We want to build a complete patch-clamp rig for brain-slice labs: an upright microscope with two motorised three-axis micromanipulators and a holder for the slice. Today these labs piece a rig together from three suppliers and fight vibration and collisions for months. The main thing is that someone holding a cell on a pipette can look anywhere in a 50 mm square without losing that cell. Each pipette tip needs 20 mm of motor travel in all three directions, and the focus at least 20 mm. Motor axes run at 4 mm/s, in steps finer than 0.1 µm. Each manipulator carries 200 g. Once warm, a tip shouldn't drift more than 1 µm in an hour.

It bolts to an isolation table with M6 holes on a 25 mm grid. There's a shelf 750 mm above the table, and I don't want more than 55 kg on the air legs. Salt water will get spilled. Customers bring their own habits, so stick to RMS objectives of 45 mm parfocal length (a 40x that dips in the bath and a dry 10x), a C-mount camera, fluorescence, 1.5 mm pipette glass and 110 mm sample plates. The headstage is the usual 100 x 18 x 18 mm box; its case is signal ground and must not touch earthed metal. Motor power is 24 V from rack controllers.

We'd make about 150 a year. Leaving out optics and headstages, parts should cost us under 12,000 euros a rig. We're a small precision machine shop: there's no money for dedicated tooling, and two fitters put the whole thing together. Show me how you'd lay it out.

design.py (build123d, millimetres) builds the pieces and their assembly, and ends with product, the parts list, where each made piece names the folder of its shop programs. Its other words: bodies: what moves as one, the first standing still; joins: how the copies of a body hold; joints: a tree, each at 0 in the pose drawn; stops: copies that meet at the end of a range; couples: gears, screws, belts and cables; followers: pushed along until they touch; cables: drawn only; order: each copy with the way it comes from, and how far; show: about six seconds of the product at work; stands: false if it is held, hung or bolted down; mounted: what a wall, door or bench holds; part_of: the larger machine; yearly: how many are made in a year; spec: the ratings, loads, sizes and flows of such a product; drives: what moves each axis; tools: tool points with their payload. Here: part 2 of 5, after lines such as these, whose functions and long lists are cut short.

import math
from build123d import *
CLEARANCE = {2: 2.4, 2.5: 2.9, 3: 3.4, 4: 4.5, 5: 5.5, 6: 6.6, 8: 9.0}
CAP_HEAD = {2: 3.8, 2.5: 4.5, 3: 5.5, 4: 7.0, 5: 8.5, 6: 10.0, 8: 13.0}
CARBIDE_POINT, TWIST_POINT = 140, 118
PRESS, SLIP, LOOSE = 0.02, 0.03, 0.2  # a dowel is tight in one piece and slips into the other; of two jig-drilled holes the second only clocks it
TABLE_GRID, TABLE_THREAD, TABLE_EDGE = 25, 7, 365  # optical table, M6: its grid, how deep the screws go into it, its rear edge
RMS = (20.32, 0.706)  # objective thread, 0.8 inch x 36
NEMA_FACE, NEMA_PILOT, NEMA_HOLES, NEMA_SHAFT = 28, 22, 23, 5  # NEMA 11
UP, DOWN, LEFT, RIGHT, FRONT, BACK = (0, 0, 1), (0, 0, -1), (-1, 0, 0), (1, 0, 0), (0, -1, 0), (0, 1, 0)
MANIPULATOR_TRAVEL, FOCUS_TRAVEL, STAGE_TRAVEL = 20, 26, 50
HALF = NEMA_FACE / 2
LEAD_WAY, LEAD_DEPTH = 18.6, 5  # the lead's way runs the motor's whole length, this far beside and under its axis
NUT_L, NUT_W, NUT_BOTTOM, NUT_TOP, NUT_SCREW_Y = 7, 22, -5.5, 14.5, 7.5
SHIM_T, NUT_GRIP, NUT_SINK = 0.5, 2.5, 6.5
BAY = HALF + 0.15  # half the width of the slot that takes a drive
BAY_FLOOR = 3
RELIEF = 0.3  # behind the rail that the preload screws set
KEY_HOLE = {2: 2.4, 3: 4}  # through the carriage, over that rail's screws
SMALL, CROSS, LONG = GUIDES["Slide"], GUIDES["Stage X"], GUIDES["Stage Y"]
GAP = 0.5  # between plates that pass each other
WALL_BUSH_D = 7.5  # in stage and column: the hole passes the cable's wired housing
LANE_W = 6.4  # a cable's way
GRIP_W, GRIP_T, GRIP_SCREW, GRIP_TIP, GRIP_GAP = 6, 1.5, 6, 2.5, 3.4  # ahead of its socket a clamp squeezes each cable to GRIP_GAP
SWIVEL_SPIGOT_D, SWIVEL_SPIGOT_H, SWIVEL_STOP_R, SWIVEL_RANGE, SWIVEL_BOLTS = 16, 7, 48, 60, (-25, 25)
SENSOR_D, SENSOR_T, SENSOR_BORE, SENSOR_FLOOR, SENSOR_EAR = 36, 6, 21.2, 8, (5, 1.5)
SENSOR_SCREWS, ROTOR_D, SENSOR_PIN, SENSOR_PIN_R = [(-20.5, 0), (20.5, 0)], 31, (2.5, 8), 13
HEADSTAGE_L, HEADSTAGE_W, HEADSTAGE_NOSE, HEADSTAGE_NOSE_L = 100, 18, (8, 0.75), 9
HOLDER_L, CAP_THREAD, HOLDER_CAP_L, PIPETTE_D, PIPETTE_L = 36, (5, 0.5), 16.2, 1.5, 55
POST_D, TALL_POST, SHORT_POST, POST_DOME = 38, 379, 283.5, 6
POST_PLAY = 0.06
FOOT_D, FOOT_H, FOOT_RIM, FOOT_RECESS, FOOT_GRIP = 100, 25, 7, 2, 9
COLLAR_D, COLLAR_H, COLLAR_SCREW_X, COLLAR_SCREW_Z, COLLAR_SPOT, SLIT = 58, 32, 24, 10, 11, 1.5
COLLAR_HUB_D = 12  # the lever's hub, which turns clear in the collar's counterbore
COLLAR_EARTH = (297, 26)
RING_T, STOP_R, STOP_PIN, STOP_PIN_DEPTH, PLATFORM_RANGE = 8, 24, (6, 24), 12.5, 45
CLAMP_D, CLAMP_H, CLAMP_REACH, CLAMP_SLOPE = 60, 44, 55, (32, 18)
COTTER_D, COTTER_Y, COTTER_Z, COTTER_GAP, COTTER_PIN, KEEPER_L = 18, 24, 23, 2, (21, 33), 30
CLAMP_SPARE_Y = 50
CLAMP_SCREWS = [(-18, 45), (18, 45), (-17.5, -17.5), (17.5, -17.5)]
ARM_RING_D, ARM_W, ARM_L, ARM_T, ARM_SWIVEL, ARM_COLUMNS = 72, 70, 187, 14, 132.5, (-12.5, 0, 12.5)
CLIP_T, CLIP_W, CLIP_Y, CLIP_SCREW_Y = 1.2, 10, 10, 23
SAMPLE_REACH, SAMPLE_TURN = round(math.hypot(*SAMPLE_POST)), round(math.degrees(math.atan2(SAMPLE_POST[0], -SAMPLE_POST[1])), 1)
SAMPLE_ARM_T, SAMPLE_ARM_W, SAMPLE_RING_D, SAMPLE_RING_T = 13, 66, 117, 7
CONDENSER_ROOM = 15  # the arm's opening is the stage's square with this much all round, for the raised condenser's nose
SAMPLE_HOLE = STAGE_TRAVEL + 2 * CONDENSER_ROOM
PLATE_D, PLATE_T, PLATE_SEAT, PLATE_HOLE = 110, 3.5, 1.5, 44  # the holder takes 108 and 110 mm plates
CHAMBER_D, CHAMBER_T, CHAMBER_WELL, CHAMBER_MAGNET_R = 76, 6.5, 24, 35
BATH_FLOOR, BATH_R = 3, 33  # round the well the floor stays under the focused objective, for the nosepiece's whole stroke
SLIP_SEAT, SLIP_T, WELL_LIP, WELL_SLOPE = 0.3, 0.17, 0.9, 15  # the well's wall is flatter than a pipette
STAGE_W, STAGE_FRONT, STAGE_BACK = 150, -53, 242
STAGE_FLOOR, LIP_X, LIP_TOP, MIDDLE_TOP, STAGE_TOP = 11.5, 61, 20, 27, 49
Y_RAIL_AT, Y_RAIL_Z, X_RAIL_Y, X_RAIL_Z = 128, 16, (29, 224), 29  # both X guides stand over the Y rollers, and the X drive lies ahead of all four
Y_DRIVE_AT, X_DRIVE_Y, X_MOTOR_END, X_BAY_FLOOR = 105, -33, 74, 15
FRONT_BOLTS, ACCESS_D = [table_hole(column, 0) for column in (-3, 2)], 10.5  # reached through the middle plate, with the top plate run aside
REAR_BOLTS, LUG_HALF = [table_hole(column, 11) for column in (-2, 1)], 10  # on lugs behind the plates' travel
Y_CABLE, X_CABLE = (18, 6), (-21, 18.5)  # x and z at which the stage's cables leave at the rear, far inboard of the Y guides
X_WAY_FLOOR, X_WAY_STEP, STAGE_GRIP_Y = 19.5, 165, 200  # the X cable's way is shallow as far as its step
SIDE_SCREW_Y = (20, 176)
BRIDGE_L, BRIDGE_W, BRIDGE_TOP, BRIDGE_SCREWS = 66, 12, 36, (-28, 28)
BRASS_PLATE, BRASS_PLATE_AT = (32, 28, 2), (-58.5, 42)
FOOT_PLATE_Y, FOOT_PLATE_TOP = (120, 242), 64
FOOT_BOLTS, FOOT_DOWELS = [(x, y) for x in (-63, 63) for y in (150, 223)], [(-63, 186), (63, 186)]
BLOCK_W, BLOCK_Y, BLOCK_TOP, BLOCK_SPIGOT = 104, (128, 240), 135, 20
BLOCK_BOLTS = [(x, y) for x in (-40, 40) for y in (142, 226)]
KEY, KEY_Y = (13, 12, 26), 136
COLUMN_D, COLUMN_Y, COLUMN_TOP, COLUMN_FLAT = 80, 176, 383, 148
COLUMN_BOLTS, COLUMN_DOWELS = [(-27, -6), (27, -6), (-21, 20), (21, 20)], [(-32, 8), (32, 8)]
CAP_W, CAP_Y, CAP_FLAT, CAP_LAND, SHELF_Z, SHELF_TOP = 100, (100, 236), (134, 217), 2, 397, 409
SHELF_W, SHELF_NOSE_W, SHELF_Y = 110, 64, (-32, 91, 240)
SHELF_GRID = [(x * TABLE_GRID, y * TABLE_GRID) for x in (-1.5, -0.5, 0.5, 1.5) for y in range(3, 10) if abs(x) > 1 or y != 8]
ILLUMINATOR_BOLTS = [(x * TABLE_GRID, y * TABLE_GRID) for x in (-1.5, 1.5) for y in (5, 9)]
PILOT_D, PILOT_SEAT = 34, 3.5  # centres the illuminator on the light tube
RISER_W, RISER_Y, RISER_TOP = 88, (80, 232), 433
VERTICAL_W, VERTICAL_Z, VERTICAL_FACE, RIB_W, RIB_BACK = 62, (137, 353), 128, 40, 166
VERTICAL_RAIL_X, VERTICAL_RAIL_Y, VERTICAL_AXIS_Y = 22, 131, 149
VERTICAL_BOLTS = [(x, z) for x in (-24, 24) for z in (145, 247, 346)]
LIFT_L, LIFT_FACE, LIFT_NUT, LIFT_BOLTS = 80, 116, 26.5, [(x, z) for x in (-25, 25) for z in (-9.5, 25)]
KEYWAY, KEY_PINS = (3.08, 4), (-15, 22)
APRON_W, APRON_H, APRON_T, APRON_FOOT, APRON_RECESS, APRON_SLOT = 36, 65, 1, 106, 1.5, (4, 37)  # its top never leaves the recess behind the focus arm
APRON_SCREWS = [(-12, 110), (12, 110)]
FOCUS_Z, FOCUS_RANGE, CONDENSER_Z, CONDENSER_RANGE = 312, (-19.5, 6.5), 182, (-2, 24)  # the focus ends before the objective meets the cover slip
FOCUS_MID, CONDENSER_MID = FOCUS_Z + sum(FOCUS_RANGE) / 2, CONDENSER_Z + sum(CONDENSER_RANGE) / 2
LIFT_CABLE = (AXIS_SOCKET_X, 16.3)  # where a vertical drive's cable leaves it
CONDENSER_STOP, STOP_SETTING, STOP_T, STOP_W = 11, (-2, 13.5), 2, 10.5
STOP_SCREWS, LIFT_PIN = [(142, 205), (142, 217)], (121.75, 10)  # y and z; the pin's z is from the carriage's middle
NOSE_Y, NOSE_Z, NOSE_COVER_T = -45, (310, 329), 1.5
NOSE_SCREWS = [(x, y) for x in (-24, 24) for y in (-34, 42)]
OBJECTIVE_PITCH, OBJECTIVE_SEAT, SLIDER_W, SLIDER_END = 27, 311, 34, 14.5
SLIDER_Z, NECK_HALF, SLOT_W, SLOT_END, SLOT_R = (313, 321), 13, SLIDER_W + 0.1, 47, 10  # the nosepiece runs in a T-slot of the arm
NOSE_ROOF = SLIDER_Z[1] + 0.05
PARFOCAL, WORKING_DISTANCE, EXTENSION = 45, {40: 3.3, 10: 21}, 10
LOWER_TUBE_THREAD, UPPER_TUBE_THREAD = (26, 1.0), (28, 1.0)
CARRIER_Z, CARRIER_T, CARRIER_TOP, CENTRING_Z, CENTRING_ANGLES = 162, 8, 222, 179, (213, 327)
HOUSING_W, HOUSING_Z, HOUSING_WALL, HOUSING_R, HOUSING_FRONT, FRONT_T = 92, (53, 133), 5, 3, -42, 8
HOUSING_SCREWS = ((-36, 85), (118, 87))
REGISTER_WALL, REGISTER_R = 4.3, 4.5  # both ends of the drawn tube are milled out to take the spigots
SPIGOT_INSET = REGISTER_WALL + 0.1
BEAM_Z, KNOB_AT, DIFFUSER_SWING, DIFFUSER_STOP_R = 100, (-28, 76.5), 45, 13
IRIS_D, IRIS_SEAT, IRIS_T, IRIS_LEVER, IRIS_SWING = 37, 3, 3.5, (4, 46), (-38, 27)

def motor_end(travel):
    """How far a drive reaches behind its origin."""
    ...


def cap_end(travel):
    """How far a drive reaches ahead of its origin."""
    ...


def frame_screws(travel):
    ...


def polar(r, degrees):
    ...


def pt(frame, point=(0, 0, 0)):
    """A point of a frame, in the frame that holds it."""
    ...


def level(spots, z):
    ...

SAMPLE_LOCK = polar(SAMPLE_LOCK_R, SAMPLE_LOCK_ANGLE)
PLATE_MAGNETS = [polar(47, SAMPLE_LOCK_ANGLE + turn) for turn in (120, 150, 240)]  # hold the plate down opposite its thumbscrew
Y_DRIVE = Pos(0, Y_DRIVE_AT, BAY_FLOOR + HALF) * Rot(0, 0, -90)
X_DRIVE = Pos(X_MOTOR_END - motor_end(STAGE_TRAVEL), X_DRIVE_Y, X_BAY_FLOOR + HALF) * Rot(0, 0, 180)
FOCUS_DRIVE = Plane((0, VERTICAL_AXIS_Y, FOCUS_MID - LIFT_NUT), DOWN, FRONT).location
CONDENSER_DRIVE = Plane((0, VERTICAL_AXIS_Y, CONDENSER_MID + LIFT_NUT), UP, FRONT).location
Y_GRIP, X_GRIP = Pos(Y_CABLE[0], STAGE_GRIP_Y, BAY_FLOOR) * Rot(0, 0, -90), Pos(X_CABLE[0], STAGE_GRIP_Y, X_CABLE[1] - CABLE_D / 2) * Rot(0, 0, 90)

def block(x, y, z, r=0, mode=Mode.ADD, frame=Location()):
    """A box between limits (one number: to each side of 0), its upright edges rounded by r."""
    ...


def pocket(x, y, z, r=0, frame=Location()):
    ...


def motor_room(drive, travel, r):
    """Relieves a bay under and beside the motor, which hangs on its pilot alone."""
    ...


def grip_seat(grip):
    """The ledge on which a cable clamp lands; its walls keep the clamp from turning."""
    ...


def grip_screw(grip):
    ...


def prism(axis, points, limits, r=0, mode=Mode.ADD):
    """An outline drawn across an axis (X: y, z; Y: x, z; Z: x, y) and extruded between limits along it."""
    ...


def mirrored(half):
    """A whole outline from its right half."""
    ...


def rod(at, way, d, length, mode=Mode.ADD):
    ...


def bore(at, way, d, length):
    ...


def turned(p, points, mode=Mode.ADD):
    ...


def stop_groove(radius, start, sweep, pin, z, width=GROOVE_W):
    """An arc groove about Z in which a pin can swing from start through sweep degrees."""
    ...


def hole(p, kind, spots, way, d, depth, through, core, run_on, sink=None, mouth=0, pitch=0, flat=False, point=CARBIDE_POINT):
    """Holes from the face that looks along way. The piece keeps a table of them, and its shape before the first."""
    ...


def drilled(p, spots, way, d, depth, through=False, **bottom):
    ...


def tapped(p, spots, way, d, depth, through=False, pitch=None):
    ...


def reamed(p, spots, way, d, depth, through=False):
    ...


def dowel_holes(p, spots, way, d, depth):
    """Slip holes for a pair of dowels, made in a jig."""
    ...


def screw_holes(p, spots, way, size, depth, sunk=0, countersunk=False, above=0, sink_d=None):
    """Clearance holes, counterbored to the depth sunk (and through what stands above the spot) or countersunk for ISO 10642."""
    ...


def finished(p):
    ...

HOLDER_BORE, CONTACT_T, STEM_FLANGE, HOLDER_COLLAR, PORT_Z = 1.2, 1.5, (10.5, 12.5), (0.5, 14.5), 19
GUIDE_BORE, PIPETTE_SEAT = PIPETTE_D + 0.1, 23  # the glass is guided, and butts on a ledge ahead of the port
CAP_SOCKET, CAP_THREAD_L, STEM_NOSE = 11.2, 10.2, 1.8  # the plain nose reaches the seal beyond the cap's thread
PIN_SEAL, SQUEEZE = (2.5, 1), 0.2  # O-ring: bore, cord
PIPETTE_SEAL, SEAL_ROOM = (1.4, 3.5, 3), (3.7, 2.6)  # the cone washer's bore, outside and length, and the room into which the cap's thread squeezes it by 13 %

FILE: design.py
SEAL_SLOPE = math.tan(math.radians(90 - TWIST_POINT / 2))
PORT_TUBE, PORT_L = (1.2, 0.2), 8


def make_holder_collar():
    """Screws onto the headstage's nose, and draws the stem against the electrode's contact."""
    nose, (back, front), ledge, eye = HEADSTAGE_NOSE[0] / 2, HOLDER_COLLAR, STEM_FLANGE[1], CAP_THREAD[0] / 2 + 0.1
    with BuildPart() as p:
        turned(p, [(eye, ledge), (3.625, ledge), (3.625, STEM_FLANGE[0]), (nose, STEM_FLANGE[0]), (nose, back), (7, back), (7.5, back + 0.5), (7.5, front - 1), (6.5, front), (eye, front)])
    return finished(p)


def make_holder_stem():
    """Its bore leads from the suction port to the pipette's open end."""
    r, b, (back, front), start = CAP_THREAD[0] / 2, HOLDER_BORE / 2, STEM_FLANGE, HOLDER_L - CAP_SOCKET - 0.3
    seat, floor = PIN_SEAL[0] / 2 + PIN_SEAL[1] + 0.1, back + PIN_SEAL[1] * (1 - SQUEEZE)
    with BuildPart() as p:
        turned(p, [(b, floor), (seat, floor), (seat, back), (3.5, back), (3.5, front), (r, front), (r, start - 1.2), (r - 0.4, start - 1.2), (r - 0.4, start), (r, start),
                   (r, HOLDER_L - STEM_NOSE - 0.4), (r - 0.4, HOLDER_L - STEM_NOSE), (r - 0.4, HOLDER_L), (GUIDE_BORE / 2, HOLDER_L), (GUIDE_BORE / 2, PIPETTE_SEAT), (b, PIPETTE_SEAT)])
        drilled(p, [(r, 0, PORT_Z)], RIGHT, PORT_TUBE[0] + 0.05, r - 0.2, point=TWIST_POINT)
    return finished(p)


def make_suction_port():
    # Takes the hose through which the seal to the cell is drawn
    d, wall = PORT_TUBE
    with BuildPart() as p:
        turned(p, [(d / 2 - wall, 0), (d / 2, 0), (d / 2, PORT_L), (d / 2 - wall, PORT_L)])
    return p.part


def make_holder_cap():
    """Shuts the cone washer in on all sides, so that it centres and grips the glass."""
    r, core, guide = CAP_THREAD[0] / 2, (CAP_THREAD[0] - CAP_THREAD[1]) / 2, GUIDE_BORE / 2
    room, floor = SEAL_ROOM[0] / 2, CAP_SOCKET + SEAL_ROOM[1]
    with BuildPart() as p:
        turned(p, [(r, 0), (3.3, 0), (3.3, 5), (4.5, 5), (5, 5.5), (5, HOLDER_CAP_L - 2), (3, HOLDER_CAP_L), (guide, HOLDER_CAP_L), (guide, floor + (room - guide) * SEAL_SLOPE), (room, floor),
                   (room, CAP_SOCKET), (core, CAP_SOCKET), (core, CAP_THREAD_L), (r, CAP_THREAD_L)])
    return finished(p)


def make_cone_washer():
    inside, outside, length = PIPETTE_SEAL
    with BuildPart() as p:
        turned(p, [(inside / 2, 0), (outside / 2, 0), (outside / 2, length), (inside / 2, length + (outside - inside) / 2 * SEAL_SLOPE)])
    return p.part


def make_o_ring(inside, cord):
    with BuildPart() as p:
        Torus((inside + cord) / 2, cord / 2)
    return p.part


def make_pipette():
    r = PIPETTE_D / 2
    with BuildPart() as p:
        turned(p, [(0.43, 0), (r, 0), (r, PIPETTE_L - 6), (0.1, PIPETTE_L), (0, PIPETTE_L), (0, PIPETTE_L - 2), (0.43, PIPETTE_L - 6)])
    return p.part


def make_electrode_wire():
    with BuildPart() as p:
        turned(p, [(0, 0), (3, 0), (3, CONTACT_T), (0.15, CONTACT_T), (0.15, 50), (0, 50)])
    return p.part


def make_sensor_stator():
    """A cup with two ears; its lip keeps the rotor in."""
    inside, room, (wide, thick) = SENSOR_BORE / 2, ROTOR_D / 2 + 0.03, SENSOR_EAR
    with BuildPart() as p:
        with BuildSketch():
            SlotCenterToCenter(2 * SENSOR_SCREWS[1][0], wide)
            Circle(room, mode=Mode.SUBTRACT)
            with Locations(*SENSOR_SCREWS):
                Circle(CLEARANCE[2] / 2, mode=Mode.SUBTRACT)
        extrude(amount=thick)
        turned(p, [(inside, 0), (SENSOR_D / 2, 0), (SENSOR_D / 2, SENSOR_T), (room - 1, SENSOR_T), (room - 1, SENSOR_T - GAP), (room, SENSOR_T - GAP), (room, thick), (inside, thick)])
    return p.part


def make_sensor_rotor():
    """The disc's pin turns it by a radial slot, so it takes no side load, and the disc lifts off it."""
    low, top = SENSOR_EAR[1] + 0.03, SENSOR_T - GAP - 0.03
    with BuildPart() as p:
        turned(p, [(SENSOR_BORE / 2, low), (ROTOR_D / 2, low), (ROTOR_D / 2, top), (SENSOR_BORE / 2, top)])
        pocket(SENSOR_PIN[0] / 2, (-SENSOR_PIN_R - SENSOR_PIN[0] / 2 - GAP, 0), (low + 1, top))
    return p.part


# ================================================================ posts and sample holder
def make_post(top):
    r, length = POST_D / 2, top - FOOT_H + FOOT_RECESS
    with BuildPart() as p:
        turned(p, [(0, 0), (r - 0.8, 0), (r, 0.8), (r, length - POST_DOME), (0, length, -(r * r + POST_DOME ** 2) / (2 * POST_DOME))])
        tapped(p, [(0, 0, 0)], DOWN, 8, 20)
    return finished(p)


FOOT_BOLT_SPOTS = [(x, y) for x in (-TABLE_GRID, TABLE_GRID) for y in (-TABLE_GRID, TABLE_GRID)]


def make_post_foot():
    r, seat, floor = FOOT_D / 2, (POST_D + POST_PLAY) / 2, FOOT_H - FOOT_RECESS
    with BuildPart() as p:
        turned(p, [(7, 0), (r - 0.8, 0), (r, 0.8), (r, FOOT_RIM), (21, FOOT_H, -90), (seat + 0.4, FOOT_H), (seat, FOOT_H - 0.4), (seat, floor), (4.5, floor), (4.5, FOOT_GRIP), (7, FOOT_GRIP)])
        screw_holes(p, level(FOOT_BOLT_SPOTS, FOOT_H), UP, 6, FOOT_H, sunk=FOOT_H - FOOT_GRIP)
    return finished(p)


def make_stop_collar():
    r, hub = COLLAR_D / 2, (POST_D + POST_PLAY) / 2
    angle, z = COLLAR_EARTH
    with BuildPart() as p:
        turned(p, [(hub + 0.5, 0), (r - 1, 0), (r, 1), (r, COLLAR_H - 0.4), (r - 0.4, COLLAR_H), (hub + 0.5, COLLAR_H), (hub, COLLAR_H - 0.5), (hub, 0.5)])
        pocket((0, r), SLIT / 2, (0, COLLAR_H))
        screw_holes(p, [(COLLAR_SCREW_X, -r, COLLAR_SCREW_Z)], FRONT, 5, r, sunk=r - COLLAR_SPOT, sink_d=COLLAR_HUB_D + 2 * GAP)
        tapped(p, [(COLLAR_SCREW_X, 0, COLLAR_SCREW_Z)], FRONT, 5, 20, through=True)
        reamed(p, [(0, s * STOP_R, COLLAR_H) for s in (-1, 1)], UP, STOP_PIN[0] - PRESS, STOP_PIN_DEPTH)  # one for each hand
        tapped(p, [(*polar(r, angle), z)], (*polar(1, angle), 0), 3, 6.8)
    return finished(p)


def make_collar_ring():
    r, hub = COLLAR_D / 2, POST_D / 2 + 0.15
    with BuildPart() as p:
        turned(p, [(hub + 0.4, 0), (r - 0.4, 0), (r, 0.4), (r, RING_T - 0.4), (r - 0.4, RING_T), (hub + 0.4, RING_T), (hub, RING_T - 0.4), (hub, 0.4)])
        drilled(p, [(0, -STOP_R, RING_T)], UP, STOP_PIN[0] + 0.2, RING_T, through=True)
    return finished(p)


CLAMP_LEAN = math.atan2(CLAMP_SLOPE[1], CLAMP_REACH - CLAMP_SLOPE[0])
CLAMP_SPARE = [(0, CLAMP_SPARE_Y, (CLAMP_SPARE_Y - CLAMP_SLOPE[0]) * math.tan(CLAMP_LEAN))], (0, math.sin(CLAMP_LEAN), -math.cos(CLAMP_LEAN))


def make_post_clamp():
    r, (start, rise) = CLAMP_D / 2, CLAMP_SLOPE
    with BuildPart() as p:
        rod((0, 0, 0), UP, CLAMP_D, CLAMP_H)
        block(r, (0, CLAMP_REACH), (0, CLAMP_H))
        prism("X", [(start, 0), (CLAMP_REACH, 0), (CLAMP_REACH, rise)], r, mode=Mode.SUBTRACT)
        stop_groove(STOP_R, 270 - PLATFORM_RANGE / 2, PLATFORM_RANGE, STOP_PIN[0], (0, 4), STOP_PIN[0] + 0.2)
        hole(p, "bore", [(0, 0, CLAMP_H)], UP, POST_D + POST_PLAY, CLAMP_H, True, POST_D - 0.4, 0, mouth=POST_D + 1, flat=True)
        tapped(p, level(CLAMP_SCREWS, CLAMP_H), UP, 4, 9)
        tapped(p, *CLAMP_SPARE, 3, 5.2)  # for an earth lead, blanked with a set screw
        drilled(p, [(s * COTTER_PIN[0], COTTER_PIN[1], CLAMP_H) for s in (-1, 1)], UP, 3, KEEPER_L + 1)  # for the spring pin that keeps the cotter nut, one for each hand
        hole(p, "bore", [(r, COTTER_Y, COTTER_Z)], RIGHT, COTTER_D + 0.05, CLAMP_D, True, COTTER_D - 0.4, 0, mouth=COTTER_D + 0.8, flat=True)
    return finished(p)


def cotter(thread):
    """One half of the post's lock, from the post's middle outward: its scallop wedges against the post."""
    r, end = COTTER_D / 2, CLAMP_D / 2 + (0 if thread else 1)
    with BuildPart() as p:
        turned(p, [(0, COTTER_GAP), (r - 0.4, COTTER_GAP), (r, COTTER_GAP + 0.4), (r, end - 0.5), (r - 0.5, end), (0, end)])
        bore((-COTTER_Y, -r, 0), BACK, POST_D, COTTER_D)
        if thread:
            prism("Y", [(COTTER_PIN[1] - COTTER_Y - 1.55 + x, COTTER_PIN[0] + z) for x, z in ((0, -5), (10, -5), (10, 5), (0, 5))], r, 3.5, Mode.SUBTRACT)  # flat for the keeper pin
            tapped(p, [(0, 0, COTTER_GAP)], DOWN, 6, 22)
        else:
            screw_holes(p, [(0, 0, end)], UP, 6, end - COTTER_GAP)
    return finished(p)


def make_cotter_nut():
    return cotter(True)


def make_cotter_sleeve():
    return cotter(False)


def make_lever(thread, stud, hub_d, hub_l, reach):
    """Adjustable clamping lever: bears on z = 0, stud along -Z, handle along +X."""
    lean = math.radians(12)
    with BuildPart() as p:
        turned(p, [(0, -stud), (thread / 2 - 0.5, -stud), (thread / 2, 0.5 - stud), (thread / 2, 0), (hub_d / 2 - 1.5, 0), (hub_d / 2 - 1.5, hub_l / 3), (hub_d / 2, hub_l / 3),
                   (hub_d / 2, hub_l - 1.5), (hub_d / 2 - 1.5, hub_l), (2.5, hub_l), (2.5, hub_l + 0.8), (0, hub_l + 0.8)])
        with BuildSketch(Plane((0, 0, hub_l - 5.5), BACK, RIGHT)):
            RectangleRounded(hub_d - 3, 9, 2.5)
        with BuildSketch(Plane((reach, 0, hub_l - 5.5 + reach * math.tan(lean)), BACK, RIGHT)):
            RectangleRounded(hub_d - 4, 8, 2.5)
        loft()
    return p.part


ARM_GRIP = 8


def make_manipulator_arm():
    with BuildPart() as p:
        with BuildSketch() as outline:
            Circle(ARM_RING_D / 2)
            with Locations((0, ARM_L / 2)):
                Rectangle(ARM_W, ARM_L)
            fillet(outline.vertices().group_by(Axis.Y)[-1], 3)
            fillet([v for v in outline.vertices() if 1 < v.Y < 20], 12)
            Circle(POST_D / 2 + 0.3, mode=Mode.SUBTRACT)
        extrude(amount=ARM_T)
        screw_holes(p, level(CLAMP_SCREWS, ARM_T), UP, 4, ARM_T, sunk=ARM_T - ARM_GRIP)
        screw_holes(p, [(x, ARM_SWIVEL + y, 0) for x in ARM_COLUMNS for y in SWIVEL_BOLTS], DOWN, 5, ARM_T, sunk=ARM_T - 5.5)
        screw_holes(p, [(x, ARM_SWIVEL, 0) for x in ARM_COLUMNS], DOWN, 6, ARM_T)  # for the swivel's clamp screw
        for s in (-1, 1):
            tapped(p, [(s * ARM_W / 2, CLIP_SCREW_Y, ARM_T / 2)], (s, 0, 0), 4, 7)  # for the cable clip, one for each hand
    return finished(p)


def make_cable_clip(d):
    # Squeezes the gathered cables and takes their pull; its tab lies on x = 0 and its loop stands along Z
    r, reach = d / 2 + CLIP_T, CLIP_SCREW_Y - CLIP_Y
    with BuildPart() as p:
        rod((r, 0, -CLIP_W / 2), UP, 2 * r, CLIP_W)
        block((0, 2 * CLIP_T), (0, reach + 5), CLIP_W / 2)
        bore((r, 0, -CLIP_W / 2), UP, d, CLIP_W)
        bore((0, reach, 0), RIGHT, CLEARANCE[4], 2 * CLIP_T)
    return p.part


def make_sample_arm():
    step, lock = SAMPLE_REACH - SAMPLE_RING_D / 2 - 8, (SAMPLE_LOCK[0], SAMPLE_REACH + SAMPLE_LOCK[1])
    with BuildPart() as p:
        with BuildSketch() as outline:
            Circle(ARM_RING_D / 2)
            with Locations((0, SAMPLE_REACH / 2)):
                Rectangle(SAMPLE_ARM_W, SAMPLE_REACH)
            with Locations((0, SAMPLE_REACH)):
                Circle(SAMPLE_RING_D / 2)
            with Locations(lock):
                Circle(6)
            fillet([v for v in outline.vertices() if abs(abs(v.X) - SAMPLE_ARM_W / 2) < 0.01 and v.Y < SAMPLE_REACH], 8)
            fillet([v for v in outline.vertices() if v.X < 0 and v.Y > SAMPLE_REACH + 10], 4)
            Circle(POST_D / 2 + 0.3, mode=Mode.SUBTRACT)
            with Locations((0, SAMPLE_REACH)):
                RectangleRounded(SAMPLE_HOLE, SAMPLE_HOLE, CONDENSER_ROOM, rotation=-SAMPLE_TURN, mode=Mode.SUBTRACT)
        extrude(amount=SAMPLE_ARM_T)
        pocket(SAMPLE_RING_D, (step, 2 * SAMPLE_REACH), (SAMPLE_RING_T, SAMPLE_ARM_T))
        bore((0, SAMPLE_REACH, SAMPLE_RING_T - PLATE_SEAT), UP, PLATE_D + 0.2, PLATE_SEAT)
        screw_holes(p, level(CLAMP_SCREWS, SAMPLE_ARM_T), UP, 4, SAMPLE_ARM_T, sunk=SAMPLE_ARM_T - ARM_GRIP)
        drilled(p, [(0, 90, SAMPLE_ARM_T)], UP, 12, 3, flat=True)
        drilled(p, [(x, SAMPLE_REACH + y, SAMPLE_RING_T - PLATE_SEAT) for x, y in PLATE_MAGNETS], UP, 6.05, 2, flat=True)
        tapped(p, [(*lock, SAMPLE_RING_T)], UP, 4, SAMPLE_RING_T, through=True)
    return finished(p)


def make_sample_plate():
    r, seat = PLATE_D / 2, CHAMBER_D / 2 + 0.15
    with BuildPart() as p:
        turned(p, [(PLATE_HOLE / 2, 0), (r - 0.4, 0), (r, 0.4), (r, PLATE_T - 0.4), (r - 0.4, PLATE_T), (seat, PLATE_T), (seat, PLATE_T - 1), (PLATE_HOLE / 2, PLATE_T - 1)])
    return finished(p)


CHAMBER_MAGNETS = [polar(CHAMBER_MAGNET_R, a) for a in (30, 150, 270)]


def make_chamber():
    """A dish that low pipettes can enter; a cover slip is its floor. The bath stands 4.5 deep, over the dipping objective's front."""
    r, well = CHAMBER_D / 2, CHAMBER_WELL / 2
    edge, brim = well + (BATH_FLOOR - WELL_LIP) / math.tan(math.radians(WELL_SLOPE)), BATH_R + CHAMBER_T - BATH_FLOOR
    with BuildPart() as p:
        turned(p, [(well + 3.2, 0), (r - 0.4, 0), (r, 0.4), (r, CHAMBER_T - 0.5), (r - 0.5, CHAMBER_T), (brim, CHAMBER_T), (BATH_R, BATH_FLOOR), (edge, BATH_FLOOR),
                   (well, WELL_LIP), (well, SLIP_SEAT), (well + 3.2, SLIP_SEAT)])
        drilled(p, level(CHAMBER_MAGNETS, 0), DOWN, 3.05, 2, flat=True)
    return finished(p)


PERFUSION_H, PERFUSION_TUBE, PERFUSION_Z = 7.7, (1.2, 0.2), 6.4

def make_perfusion_block():
    with BuildPart() as p:
        turned(p, [(0, 2), (3.05, 2), (3.05, 0), (5.2, 0), (5.5, 0.3), (5.5, PERFUSION_H + 0.2), (4.7, PERFUSION_H + 1), (0, PERFUSION_H + 1)])
        drilled(p, [(-5.5, 0, PERFUSION_Z)], LEFT, 2.1, 5, point=TWIST_POINT)  # room for the hose's end
        drilled(p, [(5.5, 0, PERFUSION_Z)], RIGHT, PERFUSION_TUBE[0] + 0.05, 6, through=True)
    return finished(p)


PERFUSION_BEND = dict(straight=22, angle=35, radius=4, end=3)  # the outflow's mouth sets the bath's level; both end outside the dipping objective's way


def make_perfusion_tube():
    b, (d, wall) = PERFUSION_BEND, PERFUSION_TUBE
    with BuildPart() as p:
        with BuildLine(Plane.XZ) as way:
            first = Line((0, 0), (b["straight"], 0))
            bend = JernArc(first @ 1, first % 1, b["radius"], -b["angle"])
            Line(bend @ 1, bend @ 1 + (bend % 1) * b["end"])
        with BuildSketch(Plane.YZ):
            Circle(d / 2)
            Circle(d / 2 - wall, mode=Mode.SUBTRACT)
        sweep(path=way.line)
    return p.part


# ================================================================ stage
STAGE_Y = (STAGE_FRONT, STAGE_BACK)
Y_RAIL_FRONT = Y_RAIL_AT - LONG["cage"] / 2 - STAGE_TRAVEL / 2 - 2
Y_BAY = (Y_DRIVE_AT - cap_end(STAGE_TRAVEL) - 4, Y_DRIVE_AT + motor_end(STAGE_TRAVEL) + 4)
Y_SLOT = (Y_BAY[0] + 2 - STAGE_TRAVEL / 2, Y_BAY[1] - 2 + STAGE_TRAVEL / 2)
X_CAP_END = X_DRIVE.position.X - cap_end(STAGE_TRAVEL)
TABLE_BOLT_GRIP, BUSH_WALL = 5, 5
SPARE_HOLE_Y, *PRELOAD_STAGE_Y = (-12 + 62 * k for k in range(4))


def make_stage_base():
    half, seat, wall = STAGE_W / 2, Y_RAIL_Z - LONG["high"] / 2, LIP_X + LONG["wide"] / 2
    with BuildPart() as p:
        block(half, STAGE_Y, (0, LIP_TOP), 1.5)
        pocket((-wall - RELIEF, wall), (FRONT_BOLTS[0][1] - 9, STAGE_BACK + 10), (seat, LIP_TOP), 4.5)  # rail seats
        pocket(LIP_X, STAGE_Y, (STAGE_FLOOR, LIP_TOP))
        for x, y in REAR_BOLTS:
            block((x - LUG_HALF, x + LUG_HALF), (STAGE_BACK - 20, y + LUG_HALF), (0, STAGE_FLOOR), 6)
        fillet([e for e in p.edges().filter_by(Axis.Z) if abs(e.center().Y - STAGE_BACK) < 0.01 and e.center().Z < STAGE_FLOOR and abs(e.center().X) < LIP_X - 1], 4.5)
        pocket((0, half + 10), (STAGE_FRONT - 10, X_DRIVE_Y + HALF + STAGE_TRAVEL / 2 + 4), (X_BAY_FLOOR - GAP, LIP_TOP), 3.5)  # room for the X motor
        pocket(BAY, Y_BAY, (BAY_FLOOR, STAGE_FLOOR), 4.5)
        motor_room(Y_DRIVE, STAGE_TRAVEL, 4.5)
        pocket((10, Y_CABLE[0] + LANE_W / 2), (Y_DRIVE_AT - 12, STAGE_BACK - BUSH_WALL), (BAY_FLOOR, STAGE_FLOOR), 3.2)  # cable way
        grip_seat(Y_GRIP)
        tapped(p, grip_screw(Y_GRIP), UP, 2.5, BAY_FLOOR + GRIP_GAP, through=True)
        drilled(p, [(Y_CABLE[0], STAGE_BACK, Y_CABLE[1])], BACK, WALL_BUSH_D, BUSH_WALL + 3, point=TWIST_POINT)
        screw_holes(p, level(FRONT_BOLTS, seat), UP, 6, seat, sunk=seat - TABLE_BOLT_GRIP)
        screw_holes(p, level(REAR_BOLTS, STAGE_FLOOR), UP, 6, STAGE_FLOOR, sunk=STAGE_FLOOR - TABLE_BOLT_GRIP)
        tapped(p, [(s * (LIP_X + LONG["line"]), Y_RAIL_AT + y, seat) for s in (-1, 1) for y in LONG["holes"]], UP, 3, 6.5)
        screw_holes(p, [pt(Y_DRIVE, (x, y, -HALF - BAY_FLOOR)) for x, y in frame_screws(STAGE_TRAVEL)], DOWN, 3, BAY_FLOOR, countersunk=True)
        tapped(p, [(-half, y, Y_RAIL_Z) for y in (SPARE_HOLE_Y, *PRELOAD_STAGE_Y)], LEFT, 4, half - wall - RELIEF + 1, through=True)
        tapped(p, [(-half, y, 6) for y in SIDE_SCREW_Y], LEFT, 3, 7)
    return finished(p)


def make_stage_middle():
    half, under, tongue, seat = STAGE_W / 2, STAGE_FLOOR + GAP, LIP_X - GAP, X_RAIL_Z - CROSS["high"] / 2
    with BuildPart() as p:
        block(half, STAGE_Y, (LIP_TOP + GAP, MIDDLE_TOP), 1.5)
        block(tongue, STAGE_Y, (under, LIP_TOP + GAP))
        for s in (-1, 1):
            pocket((s * (LIP_X - LONG["wide"] / 2), s * (half + 10)), (Y_RAIL_FRONT, STAGE_BACK + 10), (under, LIP_TOP), 4.5)
        for y, out in zip(X_RAIL_Y, (-1, 1)):
            pocket(half, (y - out * CROSS["wide"] / 2, y + out * 9.7), (seat, MIDDLE_TOP))
            pocket(half, (y - out * GAP, y + out * 9.7), (seat - GAP, MIDDLE_TOP))
        pocket((-HALF - 1.5, LEAD_WAY), Y_SLOT, (under, MIDDLE_TOP), 4.5)  # the Y drive and its motor's lead stand through here
        pocket((X_CAP_END - 3, half + 10), (X_DRIVE_Y - BAY, X_DRIVE_Y + BAY), (X_BAY_FLOOR, MIDDLE_TOP), 3.5)
        motor_room(X_DRIVE, STAGE_TRAVEL, 3.5)
        lane = (X_CABLE[0] - LANE_W / 2, X_CABLE[0] + LANE_W / 2)
        pocket((lane[0], half + 10), (X_DRIVE_Y, X_DRIVE_Y + LEAD_WAY), (X_WAY_FLOOR, MIDDLE_TOP), 3.1)  # for the motor's lead
        pocket((lane[0], 0), (X_DRIVE_Y, 0), (X_WAY_FLOOR, MIDDLE_TOP), 3.1)  # the cable turns here, and runs to the rear beside the slot
        pocket(lane, (X_DRIVE_Y, X_WAY_STEP + 10), (X_WAY_FLOOR, MIDDLE_TOP), 3.1)
        pocket(lane, (X_WAY_STEP, Y_SLOT[1]), (X_GRIP.position.Z, MIDDLE_TOP), 3.1)
        grip_seat(X_GRIP)
        tapped(p, grip_screw(X_GRIP), UP, 2.5, 5.2)
        drilled(p, [(X_CABLE[0], STAGE_BACK, X_CABLE[1])], BACK, WALL_BUSH_D, STAGE_BACK - Y_SLOT[1] + 3, point=TWIST_POINT)  # under the rear X rail, whose seat stays whole
        drilled(p, level(FRONT_BOLTS, MIDDLE_TOP), UP, ACCESS_D, MIDDLE_TOP - under, through=True)
        drilled(p, [(-LIP_X - LONG["line"], Y_RAIL_AT + y, MIDDLE_TOP) for y in LONG["holes"]], UP, KEY_HOLE[LONG["screw"]], MIDDLE_TOP - LIP_TOP, through=True)
        screw_holes(p, [(s * (LIP_X - LONG["line"]), Y_RAIL_AT + y, MIDDLE_TOP) for s in (-1, 1) for y in LONG["holes"]], UP, 4, MIDDLE_TOP - LIP_TOP, countersunk=True)
        tapped(p, [(x, y - out * CROSS["line"], seat) for y, out in zip(X_RAIL_Y, (-1, 1)) for x in CROSS["holes"]], UP, 3, 6.5)
        tapped(p, [(x, Y_DRIVE_AT, MIDDLE_TOP) for x in BRIDGE_SCREWS], UP, 3, 8)
        screw_holes(p, [pt(X_DRIVE, (x, y, -HALF - BAY_FLOOR)) for x, y in frame_screws(STAGE_TRAVEL)], DOWN, 3, BAY_FLOOR, countersunk=True)
        drilled(p, [(-21.5, STAGE_FRONT, 23.5)], FRONT, 5, 3, point=TWIST_POINT)
    return finished(p)


X_ROOF = X_BAY_FLOOR + HALF + NUT_TOP
TOP_RAIL_SEAT, X_PRELOAD_Z, PRELOAD_STAGE_X = 43, 30.5, (-50, 0, 50)


def make_stage_top():
    half, under, seat = STAGE_W / 2, MIDDLE_TOP + GAP, X_RAIL_Z + CROSS["high"] / 2
    with BuildPart() as p:
        block(half, STAGE_Y, (under, STAGE_TOP), 1.5)
        for y, out in zip(X_RAIL_Y, (-1, 1)):
            pocket(half, (y - out * 9.7, y + out * CROSS["wide"] / 2 + RELIEF * (out > 0)), (under, seat))
            pocket(half, (y - out * 9.7, y + out * GAP), (under, seat + GAP))
        pocket(HALF + STAGE_TRAVEL / 2 + 2, X_RAIL_Y, (under, BAY_FLOOR + NEMA_FACE + 1), 4.5)  # room for the Y drive and its bridge
        pocket(BRIDGE_L / 2 + STAGE_TRAVEL / 2 + 3, (Y_DRIVE_AT - BRIDGE_W / 2 - 1, Y_DRIVE_AT + BRIDGE_W / 2 + 1), (under, BRIDGE_TOP + 1), 4.5)
        pocket((X_CAP_END - STAGE_TRAVEL / 2 - 1, half + 10), (X_DRIVE_Y - HALF - 1.5, X_DRIVE_Y + LEAD_WAY), (under, X_ROOF), 4.5)  # for the X drive and its motor's lead
        screw_holes(p, [(x, y + out * CROSS["line"], STAGE_TOP) for y, out in zip(X_RAIL_Y, (-1, 1)) for x in CROSS["holes"]], UP, 4, STAGE_TOP - seat, sunk=STAGE_TOP - TOP_RAIL_SEAT)
        screw_holes(p, [pt(X_DRIVE, (0, s * NUT_SCREW_Y, STAGE_TOP - X_BAY_FLOOR - HALF)) for s in (-1, 1)], UP, 3, STAGE_TOP - X_ROOF, sunk=STAGE_TOP - X_ROOF - NUT_GRIP, sink_d=NUT_SINK)
        tapped(p, level(FOOT_BOLTS, STAGE_TOP), UP, 6, 10.5)
        reamed(p, level(FOOT_DOWELS, STAGE_TOP), UP, 5 - PRESS, 8)
        tapped(p, [(*BRASS_PLATE_AT, STAGE_TOP)], UP, 3, 7)
        tapped(p, [(x, STAGE_BACK, X_PRELOAD_Z) for x in PRELOAD_STAGE_X], BACK, 3, STAGE_BACK - X_RAIL_Y[1] - CROSS["wide"] / 2 - RELIEF, through=True)
        tapped(p, [(-half, y, 42) for y in SIDE_SCREW_Y], LEFT, 3, 7)
        drilled(p, [(-half, -36, 32)], LEFT, 4, 0.5, point=TWIST_POINT)
    return finished(p)


def make_nut_bridge():
    # Ties the Y drive's nut to the middle plate
    high, roof = BRIDGE_TOP - MIDDLE_TOP, BAY_FLOOR + HALF + NUT_TOP - MIDDLE_TOP
    with BuildPart() as p:
        block(BRIDGE_L / 2, BRIDGE_W / 2, (0, high), 2)
        pocket(HALF + 1.5, BRIDGE_W / 2, (0, roof))
        screw_holes(p, [(x, 0, high) for x in BRIDGE_SCREWS], UP, 3, high, countersunk=True)
        screw_holes(p, [(s * NUT_SCREW_Y, 0, high) for s in (-1, 1)], UP, 3, high - roof, sunk=high - roof - NUT_GRIP, sink_d=NUT_SINK)
    return finished(p)


def make_brass_plate():
    with BuildPart() as p:
        with BuildSketch():
            RectangleRounded(*BRASS_PLATE[:2], 1.5)
            Circle(CLEARANCE[3] / 2, mode=Mode.SUBTRACT)
        extrude(amount=BRASS_PLATE[2])
    return p.part


# ================================================================ frame
FOOT_BOLT_GRIP = 7.5


def make_frame_foot():
    thick = FOOT_PLATE_TOP - STAGE_TOP
    with BuildPart() as p:
        block(STAGE_W / 2, FOOT_PLATE_Y, (STAGE_TOP, FOOT_PLATE_TOP), 3)
        pocket(HOUSING_W / 2 + 4.5, (FOOT_PLATE_Y[0] - 10, BLOCK_Y[0] + GAP), (STAGE_TOP, FOOT_PLATE_TOP), 4.5)
        screw_holes(p, level(FOOT_BOLTS, FOOT_PLATE_TOP), UP, 6, thick, sunk=thick - FOOT_BOLT_GRIP)
        screw_holes(p, level(BLOCK_BOLTS, STAGE_TOP), DOWN, 6, thick, sunk=thick - FOOT_BOLT_GRIP)
        reamed(p, level(FOOT_DOWELS, STAGE_TOP), DOWN, 5 + SLIP, 9)
    return finished(p)


COLUMN_BOLT_GRIP, LED_D, LED_NOSE, KEY_SCREW_Z = 28, 30, 20, 79
COLLECTOR_D, COLLECTOR_T, COLLECTOR_EDGE, COLLECTOR_Y = 25, 12, 2.8, 211  # its flat side faces the lamp, at its back focus
BLOCK_SEAM_Y, SEAM_W = 181, 0.6
LED_SET_Y = BLOCK_Y[1] - 10


def make_base_block():
    front, high = BLOCK_Y[0] - BLOCK_SPIGOT, BLOCK_TOP - FOOT_PLATE_TOP
    inside, lens_seat = HOUSING_W / 2 - SPIGOT_INSET, COLLECTOR_Y - COLLECTOR_EDGE
    with BuildPart() as p:
        block(BLOCK_W / 2, BLOCK_Y, (FOOT_PLATE_TOP, BLOCK_TOP))
        prism("Y", mirrored([(inside, FOOT_PLATE_TOP + 2), (inside, HOUSING_Z[1] - SPIGOT_INSET)]), (front, BLOCK_Y[0]), REGISTER_R + 0.5)  # carries the substage
        bore((0, front, BEAM_Z), BACK, IRIS_D + 0.1, IRIS_SEAT)
        bore((0, BLOCK_Y[1], BEAM_Z), FRONT, LED_D + 0.1, LED_NOSE)
        bore((0, lens_seat, BEAM_Z), BACK, COLLECTOR_D + 0.1, BLOCK_Y[1] - lens_seat)
        drilled(p, [(0, front + IRIS_SEAT, BEAM_Z)], FRONT, COLLECTOR_D - 2, lens_seat - front - IRIS_SEAT, through=True)
        screw_holes(p, [(x, COLUMN_Y + y, FOOT_PLATE_TOP) for x, y in COLUMN_BOLTS], DOWN, 6, high, sunk=high - COLUMN_BOLT_GRIP)
        tapped(p, level(BLOCK_BOLTS, FOOT_PLATE_TOP), DOWN, 6, 14.5)
        reamed(p, [(x, COLUMN_Y + y, BLOCK_TOP) for x, y in COLUMN_DOWELS], UP, 5 - PRESS, 8)
        tapped(p, [(0, LED_SET_Y, BLOCK_TOP)], UP, 4, BLOCK_TOP - BEAM_Z - LED_D / 2 + 0.3, through=True)
        for s in (-1, 1):
            tapped(p, [(s * inside, *HOUSING_SCREWS[1])], (s, 0, 0), 3, 6.5)
            tapped(p, [(s * BLOCK_W / 2, KEY_Y, KEY_SCREW_Z + 4)], (s, 0, 0), 3, 6.5)
            pocket((s * (BLOCK_W / 2 - SEAM_W), s * BLOCK_W / 2), (BLOCK_SEAM_Y, BLOCK_SEAM_Y + SEAM_W), (FOOT_PLATE_TOP, BLOCK_TOP))
    return finished(p)


def make_side_key():
    """Lies on the face that meets the base block; Y is up."""
    thick, wide, high = KEY
    with BuildPart() as p:
        block(wide / 2, (0, high), (0, thick), 1)
        screw_holes(p, [(0, KEY_SCREW_Z + 4 - FOOT_PLATE_TOP, thick)], UP, 3, thick, sunk=thick - 6.5)
    return finished(p)


VERTICAL_SEAT = VERTICAL_RAIL_Y + SMALL["high"] / 2
VERTICAL_LANE = VERTICAL_AXIS_Y - HALF
VERTICAL_BOLT_SEAT = COLUMN_FLAT - 8
GLAND_THREAD, GLAND_L, GLAND_H, GLAND_SPOT, GLAND_SEAT = (12, 1.5), 8, 22, 23, 11.5  # M12 cable glands
RIB_Z = (VERTICAL_Z[0] + 4, VERTICAL_Z[1] - 1.5)


def make_column():
    """Z from the base block's top, about its own axis."""
    r, high, flat = COLUMN_D / 2, COLUMN_TOP - BLOCK_TOP, COLUMN_FLAT - COLUMN_Y
    floor = RIB_BACK + 1.5 - COLUMN_Y
    with BuildPart() as p:
        turned(p, [(0, 0), (r - 0.8, 0), (r, 0.8), (r, high - 0.8), (r - 0.8, high), (0, high)])
        pocket(r, (-r, flat), (0, VERTICAL_Z[1] + GAP - BLOCK_TOP))
        prism("Y", mirrored([(RIB_W / 2 + 0.2, RIB_Z[0] - GAP - BLOCK_TOP), (RIB_W / 2 + 0.2, RIB_Z[1] + GAP - BLOCK_TOP)]), (-r, floor), 6.5, Mode.SUBTRACT)  # room for both drives
        tapped(p, [(x, flat, z - BLOCK_TOP) for x, z in VERTICAL_BOLTS], FRONT, 4, 9)
        exits = [(x, r, z - BLOCK_TOP) for x, _, z in (pt(drive, (*LIFT_CABLE, 0)) for drive in (FOCUS_DRIVE, CONDENSER_DRIVE))]
        d, pitch = GLAND_THREAD
        hole(p, "tap", exits, BACK, d, GLAND_SEAT + GLAND_L + 2 * pitch, False, d - pitch, 2 * pitch, sink=(GLAND_SPOT, GLAND_SEAT, 0), pitch=pitch)
        drilled(p, exits, BACK, WALL_BUSH_D, r - floor, through=True)
        for z, way in ((0, DOWN), (high, UP)):
            tapped(p, level(COLUMN_BOLTS, z), way, 6, 14)
            dowel_holes(p, level(COLUMN_DOWELS, z), way, 5, 9)
    return finished(p)


def make_column_cap():
    low = SHELF_Z - CAP_LAND
    with BuildPart() as p:
        prism("X", [(CAP_FLAT[0], COLUMN_TOP), (CAP_FLAT[1], COLUMN_TOP), (CAP_Y[1], low), (CAP_Y[1], SHELF_Z), (CAP_Y[0], SHELF_Z), (CAP_Y[0], low)], CAP_W / 2)
        screw_holes(p, [(x, COLUMN_Y + y, SHELF_Z) for x, y in COLUMN_BOLTS], UP, 6, SHELF_Z - COLUMN_TOP)
        reamed(p, [(x, COLUMN_Y + y, SHELF_Z) for x, y in COLUMN_DOWELS], UP, 5 - PRESS, SHELF_Z - COLUMN_TOP, through=True)
        tapped(p, [(-CAP_W / 2, COLUMN_Y - 5, COLUMN_TOP + 5)], LEFT, 4, 8)
    return finished(p)


SHELF_BOLT_SEAT = 401


def make_shelf():
    front, knee, back = SHELF_Y
    thick = SHELF_TOP - SHELF_Z
    with BuildPart() as p:
        prism("Z", mirrored([(SHELF_NOSE_W / 2, front), (SHELF_W / 2, knee), (SHELF_W / 2, back)]), (SHELF_Z, SHELF_TOP), 2)
        hole(p, "bore", [(0, 0, SHELF_TOP)], UP, PILOT_D + 0.05, PILOT_SEAT, False, PILOT_D - 0.4, 0, mouth=PILOT_D + 0.8, flat=True)
        tapped(p, [(0, 0, SHELF_TOP - PILOT_SEAT)], UP, UPPER_TUBE_THREAD[0], thick - PILOT_SEAT, through=True, pitch=UPPER_TUBE_THREAD[1])
        screw_holes(p, [(x, COLUMN_Y + y, SHELF_TOP) for x, y in COLUMN_BOLTS], UP, 6, thick, sunk=SHELF_TOP - SHELF_BOLT_SEAT)
        reamed(p, [(x, COLUMN_Y + y, SHELF_TOP) for x, y in COLUMN_DOWELS], UP, 5 + SLIP, thick, through=True)
        tapped(p, level(SHELF_GRID, SHELF_TOP), UP, 6, thick, through=True)
        tapped(p, [(-38.5, 0, SHELF_Z + thick / 2)], LEFT, 4, 8)
    return finished(p)


def make_riser():
    """Lifts the illuminator's tail to its height."""
    with BuildPart() as p:
        block(RISER_W / 2, RISER_Y, (SHELF_TOP, RISER_TOP), 3)
        pocket(RISER_W / 2 - 14, (RISER_Y[0] + 10, RISER_Y[1] - 10), (SHELF_TOP, RISER_TOP - 5), 8.5)
        screw_holes(p, level(ILLUMINATOR_BOLTS, RISER_TOP), UP, 6, RISER_TOP - SHELF_TOP)
    return finished(p)


def make_vertical_slide():
    """The fixed body of focus and condenser slides; its rib reaches into the column."""
    half, wall = VERTICAL_W / 2, VERTICAL_RAIL_X + SMALL["wide"] / 2
    floor, reach = VERTICAL_AXIS_Y + HALF, motor_end(FOCUS_TRAVEL)
    with BuildPart() as p:
        block(half, (VERTICAL_FACE, COLUMN_FLAT), VERTICAL_Z)
        prism("Y", mirrored([(RIB_W / 2, RIB_Z[0]), (RIB_W / 2, RIB_Z[1])]), (COLUMN_FLAT, RIB_BACK), 6.5)
        pocket((-wall - RELIEF, wall), (VERTICAL_FACE, VERTICAL_SEAT), VERTICAL_Z)
        pocket(VERTICAL_RAIL_X + 0.4, (VERTICAL_FACE, VERTICAL_LANE), VERTICAL_Z)
        prism("Y", mirrored([(BAY, CONDENSER_DRIVE.position.Z - reach), (BAY, FOCUS_DRIVE.position.Z + reach)]), (VERTICAL_FACE, floor), 5.5, Mode.SUBTRACT)
        for drive in (FOCUS_DRIVE, CONDENSER_DRIVE):  # cable ways, open to the front so that a drive goes in with its leads plugged
            motor_room(drive, FOCUS_TRAVEL, 5.5)
            pocket((-reach - 2, 0), (0, LEAD_WAY), (-LEAD_DEPTH, HALF), 3.3, drive)
            pocket((-20, 11), (11, LEAD_WAY), (VERTICAL_AXIS_Y - RIB_BACK, HALF), 3.3, drive)
        screw_holes(p, [(x, VERTICAL_SEAT, z) for x, z in VERTICAL_BOLTS], FRONT, 4, COLUMN_FLAT - VERTICAL_SEAT, sunk=VERTICAL_BOLT_SEAT - VERTICAL_SEAT)
        for mid, drive in ((FOCUS_MID, FOCUS_DRIVE), (CONDENSER_MID, CONDENSER_DRIVE)):
            tapped(p, [(s * (VERTICAL_RAIL_X + SMALL["line"]), VERTICAL_SEAT, mid + z) for s in (-1, 1) for z in SMALL["holes"]], FRONT, 2, 5)
            screw_holes(p, [pt(drive, (x, y, -HALF - BAY_FLOOR)) for x, y in frame_screws(FOCUS_TRAVEL)], BACK, 3, BAY_FLOOR, countersunk=True)
            tapped(p, [(-half, VERTICAL_RAIL_Y, mid + z) for z in SMALL["holes"]], LEFT, 2.5, half - wall - RELIEF, through=True)
        tapped(p, [(half, y, z) for y, z in STOP_SCREWS], RIGHT, 4, 9)
    return finished(p)


def make_condenser_stop():
    """Drawn as it lies on the slide: X is the rig's y, Y its z. The pin on the carriage meets the underside of its nose."""
    (y, low), (_, high) = STOP_SCREWS
    slot, front, back = (low - 2 - STOP_SETTING[1], high + 2 - STOP_SETTING[0]), y - STOP_W / 2, y + STOP_W / 2
    nose, under = LIFT_PIN[0] - 4, CONDENSER_Z + CONDENSER_STOP + LIFT_PIN[1] + CAP_HEAD[4] / 2
    with BuildPart() as p:
        with BuildSketch() as outline:
            Polygon((back, slot[0] - 4), (back, slot[1] + 4), (front, slot[1] + 4), (nose, under + 8), (nose, under), (front, under), (front, slot[0] - 4), align=None)
            fillet(outline.vertices(), 1.5)
            with Locations((y, sum(slot) / 2)):
                SlotOverall(slot[1] - slot[0], 4.3, rotation=90, mode=Mode.SUBTRACT)
        extrude(amount=STOP_T)
    return p.part


LIFT_RAIL_SEAT, LIFT_NUT_SEAT = 120.5, 124


def make_lift_carriage():
    """Carries the focus arm or the condenser; Z from its middle."""
    half, tongue, pad = VERTICAL_W / 2 - GAP, VERTICAL_RAIL_X - SMALL["wide"] / 2, VERTICAL_RAIL_X - SMALL["gap"] / 2
    back = VERTICAL_AXIS_Y - NUT_TOP
    with BuildPart() as p:
        block(half, (LIFT_FACE, VERTICAL_FACE - GAP), LIFT_L / 2)
        block(pad, (LIFT_FACE, VERTICAL_FACE), LIFT_L / 2)
        block(tongue, (LIFT_FACE, back), LIFT_L / 2)
        pocket(APRON_W / 2 + GAP, (LIFT_FACE, LIFT_FACE + APRON_RECESS), LIFT_L / 2)  # the apron runs here, behind the arm
        pocket(KEYWAY[0] / 2, (LIFT_FACE, LIFT_FACE + KEYWAY[1]), LIFT_L / 2)  # squares the arm by its two pins
        screw_holes(p, [(s * (VERTICAL_RAIL_X - SMALL["line"]), LIFT_FACE, z) for s in (-1, 1) for z in SMALL["holes"]], FRONT, 3, VERTICAL_FACE - LIFT_FACE, sunk=LIFT_RAIL_SEAT - LIFT_FACE)
        screw_holes(p, [(s * NUT_SCREW_Y, LIFT_FACE, z) for s in (-1, 1) for z in (-LIFT_NUT, LIFT_NUT)], FRONT, 3, back - LIFT_FACE, sunk=LIFT_NUT_SEAT - LIFT_FACE)
        tapped(p, [(x, LIFT_FACE, z) for x, z in LIFT_BOLTS], FRONT, 4, VERTICAL_FACE - GAP - LIFT_FACE, through=True)
        drilled(p, [(-VERTICAL_RAIL_X - SMALL["line"], LIFT_FACE, z) for z in SMALL["holes"]], FRONT, KEY_HOLE[SMALL["screw"]], VERTICAL_FACE - GAP - LIFT_FACE, through=True)
        tapped(p, [(half, *LIFT_PIN)], RIGHT, 4, 11)  # for the condenser's stop pin
    return finished(p)


APRON_Y = LIFT_FACE + (APRON_RECESS - APRON_T) / 2


def make_apron():
    """Stands on the condenser carrier, and keeps the bath's splashes off both drives; its slot passes the focus arm's lower pin."""
    t, low, top, (wide, deep) = APRON_T, CARRIER_TOP, CARRIER_TOP + APRON_H, APRON_SLOT
    with BuildPart() as p:
        with BuildSketch(Plane.YZ.offset(-APRON_W / 2)) as side:
            Polygon((APRON_FOOT, low), (APRON_Y + t, low), (APRON_Y + t, top), (APRON_Y, top), (APRON_Y, low + t), (APRON_FOOT, low + t), align=None)
            fillet([v for v in side.vertices() if abs(v.X - APRON_Y) + abs(v.Y - low - t) < 0.01], t)
            fillet([v for v in side.vertices() if abs(v.X - APRON_Y - t) + abs(v.Y - low) < 0.01], 2 * t)
        extrude(amount=APRON_W, dir=RIGHT)
        with BuildSketch(Plane.XZ.offset(-APRON_Y - t)):
            with Locations((0, top)):
                SlotOverall(2 * deep, wide, rotation=90)
        extrude(amount=t, mode=Mode.SUBTRACT)
        for spot in level(APRON_SCREWS, low):
            bore(spot, UP, CLEARANCE[2.5], t)
    return p.part


# ================================================================ optics
FLANGE_T, ROOT_SEAT, FLANGE_TOP, KEY_PIN_L, KEY_PIN_DEPTH = 8, 78, 343, 8, 4.2
ROOT_SLOPE = ((50, 296), (82, 276))
LEDGE_W, LEDGE_H, LEDGE_END, ARM_SPARES = 3, 5, 92, [(-22, 0), (22, 0)]
SLIDER_Y = (-OBJECTIVE_PITCH - SLIDER_END, SLIDER_END)
PLUNGER_Y, PLUNGER_Z, PLUNGER_GAP, NOSE_PLUNGER = -5, 317, 0.3, (4, 9, 0.8, 1.25)  # thread, length, stroke, radius of the ball
DIMPLE_D, DIMPLE_SHIFT = 2.4, (0.2, 0.15)  # the ball sits on a dimple's flank, and draws the slider against its stop and down onto its ledges
HANDLE_Y, HANDLE_D, HANDLE_L, HANDLE_SLOT_W = 4, 4, 18, 5  # the ends of the handle's slot are the stops
HANDLE_SLOT = (HANDLE_Y - HANDLE_D / 2, HANDLE_Y + OBJECTIVE_PITCH + HANDLE_D / 2)


def make_focus_arm():
    half, (low, top) = VERTICAL_W / 2, NOSE_Z
    flange, ((front, _), (_, bottom)) = LIFT_FACE - FLANGE_T, ROOT_SLOPE
    with BuildPart() as p:
        prism("X", [(NOSE_Y, low), (front, low), *ROOT_SLOPE, (LIFT_FACE, bottom), (LIFT_FACE, FLANGE_TOP), (flange, FLANGE_TOP), (flange, top), (NOSE_Y, top)], half)
        pocket(NECK_HALF, (NOSE_Y - 20, SLOT_END - 4), (low, NOSE_ROOF), 4.5)
        pocket(SLOT_W / 2, (NOSE_Y - 20, SLOT_END), (SLIDER_Z[0], NOSE_ROOF), SLOT_R)
        for s in (-1, 1):  # a ledge along each top edge, and the seam between nose and root
            pocket((s * (half - LEDGE_W), s * (half + 20)), (NOSE_Y - 20, LEDGE_END), (top - LEDGE_H, top), 8.5)
            pocket((s * (half - SEAM_W), s * half), (front, front + SEAM_W), (bottom, top))
        tapped(p, level(ARM_SPARES, top), UP, 3, 7)  # for a screening lead
        tapped(p, [(0, 0, top)], UP, LOWER_TUBE_THREAD[0], top - NOSE_ROOF, through=True, pitch=LOWER_TUBE_THREAD[1])
        tapped(p, level(NOSE_SCREWS, low), DOWN, 2.5, 6)
        drilled(p, [(x, front, FOCUS_Z + z) for x, z in LIFT_BOLTS if z < 0], FRONT, 9, ROOT_SEAT - front, flat=True)
        for x, z in LIFT_BOLTS:
            screw_holes(p, [(x, LIFT_FACE, FOCUS_Z + z)], BACK, 4, FLANGE_T if z > 0 else LIFT_FACE - ROOT_SEAT)
        reamed(p, [(0, LIFT_FACE, FOCUS_Z + z) for z in KEY_PINS], BACK, 3 - PRESS, KEY_PIN_DEPTH)
        tapped(p, [(half, PLUNGER_Y, PLUNGER_Z)], RIGHT, 4, half - SLIDER_W / 2, through=True)
        with BuildSketch(Plane.YZ.offset(half)):
            with Locations((sum(HANDLE_SLOT) / 2, PLUNGER_Z)):
                SlotOverall(HANDLE_SLOT[1] - HANDLE_SLOT[0], HANDLE_SLOT_W)
        extrude(amount=SLIDER_W / 2 - half, mode=Mode.SUBTRACT)
    return finished(p)


NOSE_COVER_END, NOSE_BEND_R, NOSE_SLOT = 48, 1.5, 25


def make_nose_cover():
    """Keeps splashes out of the nosepiece's slide, clear of the slider, and is bent up over the arm's front."""
    (low, top), t, half = NOSE_Z, NOSE_COVER_T, VERTICAL_W / 2
    inner = NOSE_Y - NOSE_BEND_R
    with BuildPart() as p:
        with BuildSketch(Plane.YZ.offset(-half)) as side:
            Polygon((NOSE_COVER_END, low), (inner, low), (inner, top), (inner - t, top), (inner - t, low - t), (NOSE_COVER_END, low - t), align=None)
            fillet([v for v in side.vertices() if abs(v.X - inner) + abs(v.Y - low) < 0.01], NOSE_BEND_R)
            fillet([v for v in side.vertices() if abs(v.X - inner + t) + abs(v.Y - low + t) < 0.01], NOSE_BEND_R + t)
        extrude(amount=2 * half, dir=RIGHT)
        with BuildSketch(Plane.XY.offset(low - t)):
            SlotCenterToCenter(2 * OBJECTIVE_PITCH, NOSE_SLOT, rotation=90)
            with Locations(*NOSE_SCREWS):
                Circle(CLEARANCE[2.5] / 2)
        extrude(amount=t, mode=Mode.SUBTRACT)
    return p.part


def make_nosepiece():
    """Slides one of two objectives onto the axis."""
    along, up = DIMPLE_SHIFT
    dimples = [(SLIDER_W / 2, PLUNGER_Y + y, PLUNGER_Z + up) for y in (along, -OBJECTIVE_PITCH - along)]
    with BuildPart() as p:
        block(SLIDER_W / 2, SLIDER_Y, SLIDER_Z, 5)
        block(NECK_HALF - 0.3, SLIDER_Y, (OBJECTIVE_SEAT, SLIDER_Z[0]), 5)
        tapped(p, [(0, y, OBJECTIVE_SEAT) for y in (0, -OBJECTIVE_PITCH)], DOWN, RMS[0], SLIDER_Z[1] - OBJECTIVE_SEAT, through=True, pitch=RMS[1])  # RMS thread
        drilled(p, dimples, RIGHT, 1.2, 1.2, mouth=DIMPLE_D, point=TWIST_POINT)
        tapped(p, [(SLIDER_W / 2, HANDLE_Y, PLUNGER_Z)], RIGHT, 3, 4.8)
    return finished(p)


def make_nosepiece_handle():
    """Its shoulder bears on z = 0."""
    r = HANDLE_D / 2
    grip = [(radius, HANDLE_L + z + step) for z in (1.5, 3.5, 5.5) for radius, step in ((4.5, 0), (4, 0.5), (4.5, 1))]
    with BuildPart() as p:
        turned(p, [(0, -4), (1.5, -4), (1.5, 0), (r, 0), (r, HANDLE_L), (4.5, HANDLE_L), *grip, (4.5, HANDLE_L + 7.5), (4, HANDLE_L + 8), (0, HANDLE_L + 8)])
    return p.part

def make_objective(power):
    """Shoulder at z = 0, RMS thread."""
    r, tip = 11.75, WORKING_DISTANCE[power] - PARFOCAL
    rings = [q for z in ((-6, -11, -16, -21) if power == 40 else (-10,)) for q in ((r, z), (r - 0.4, z), (r - 0.4, z - 1.2), (r, z - 1.2))]
    with BuildPart() as p:
        turned(p, [(0, -3), (8, -3), (8, 4.5), (RMS[0] / 2, 4.5), (RMS[0] / 2, 0), (r, 0), *rings, (r, tip + 7), (r - 1.5, tip + 6), (4.5, tip), (0, tip)])
    return p.part
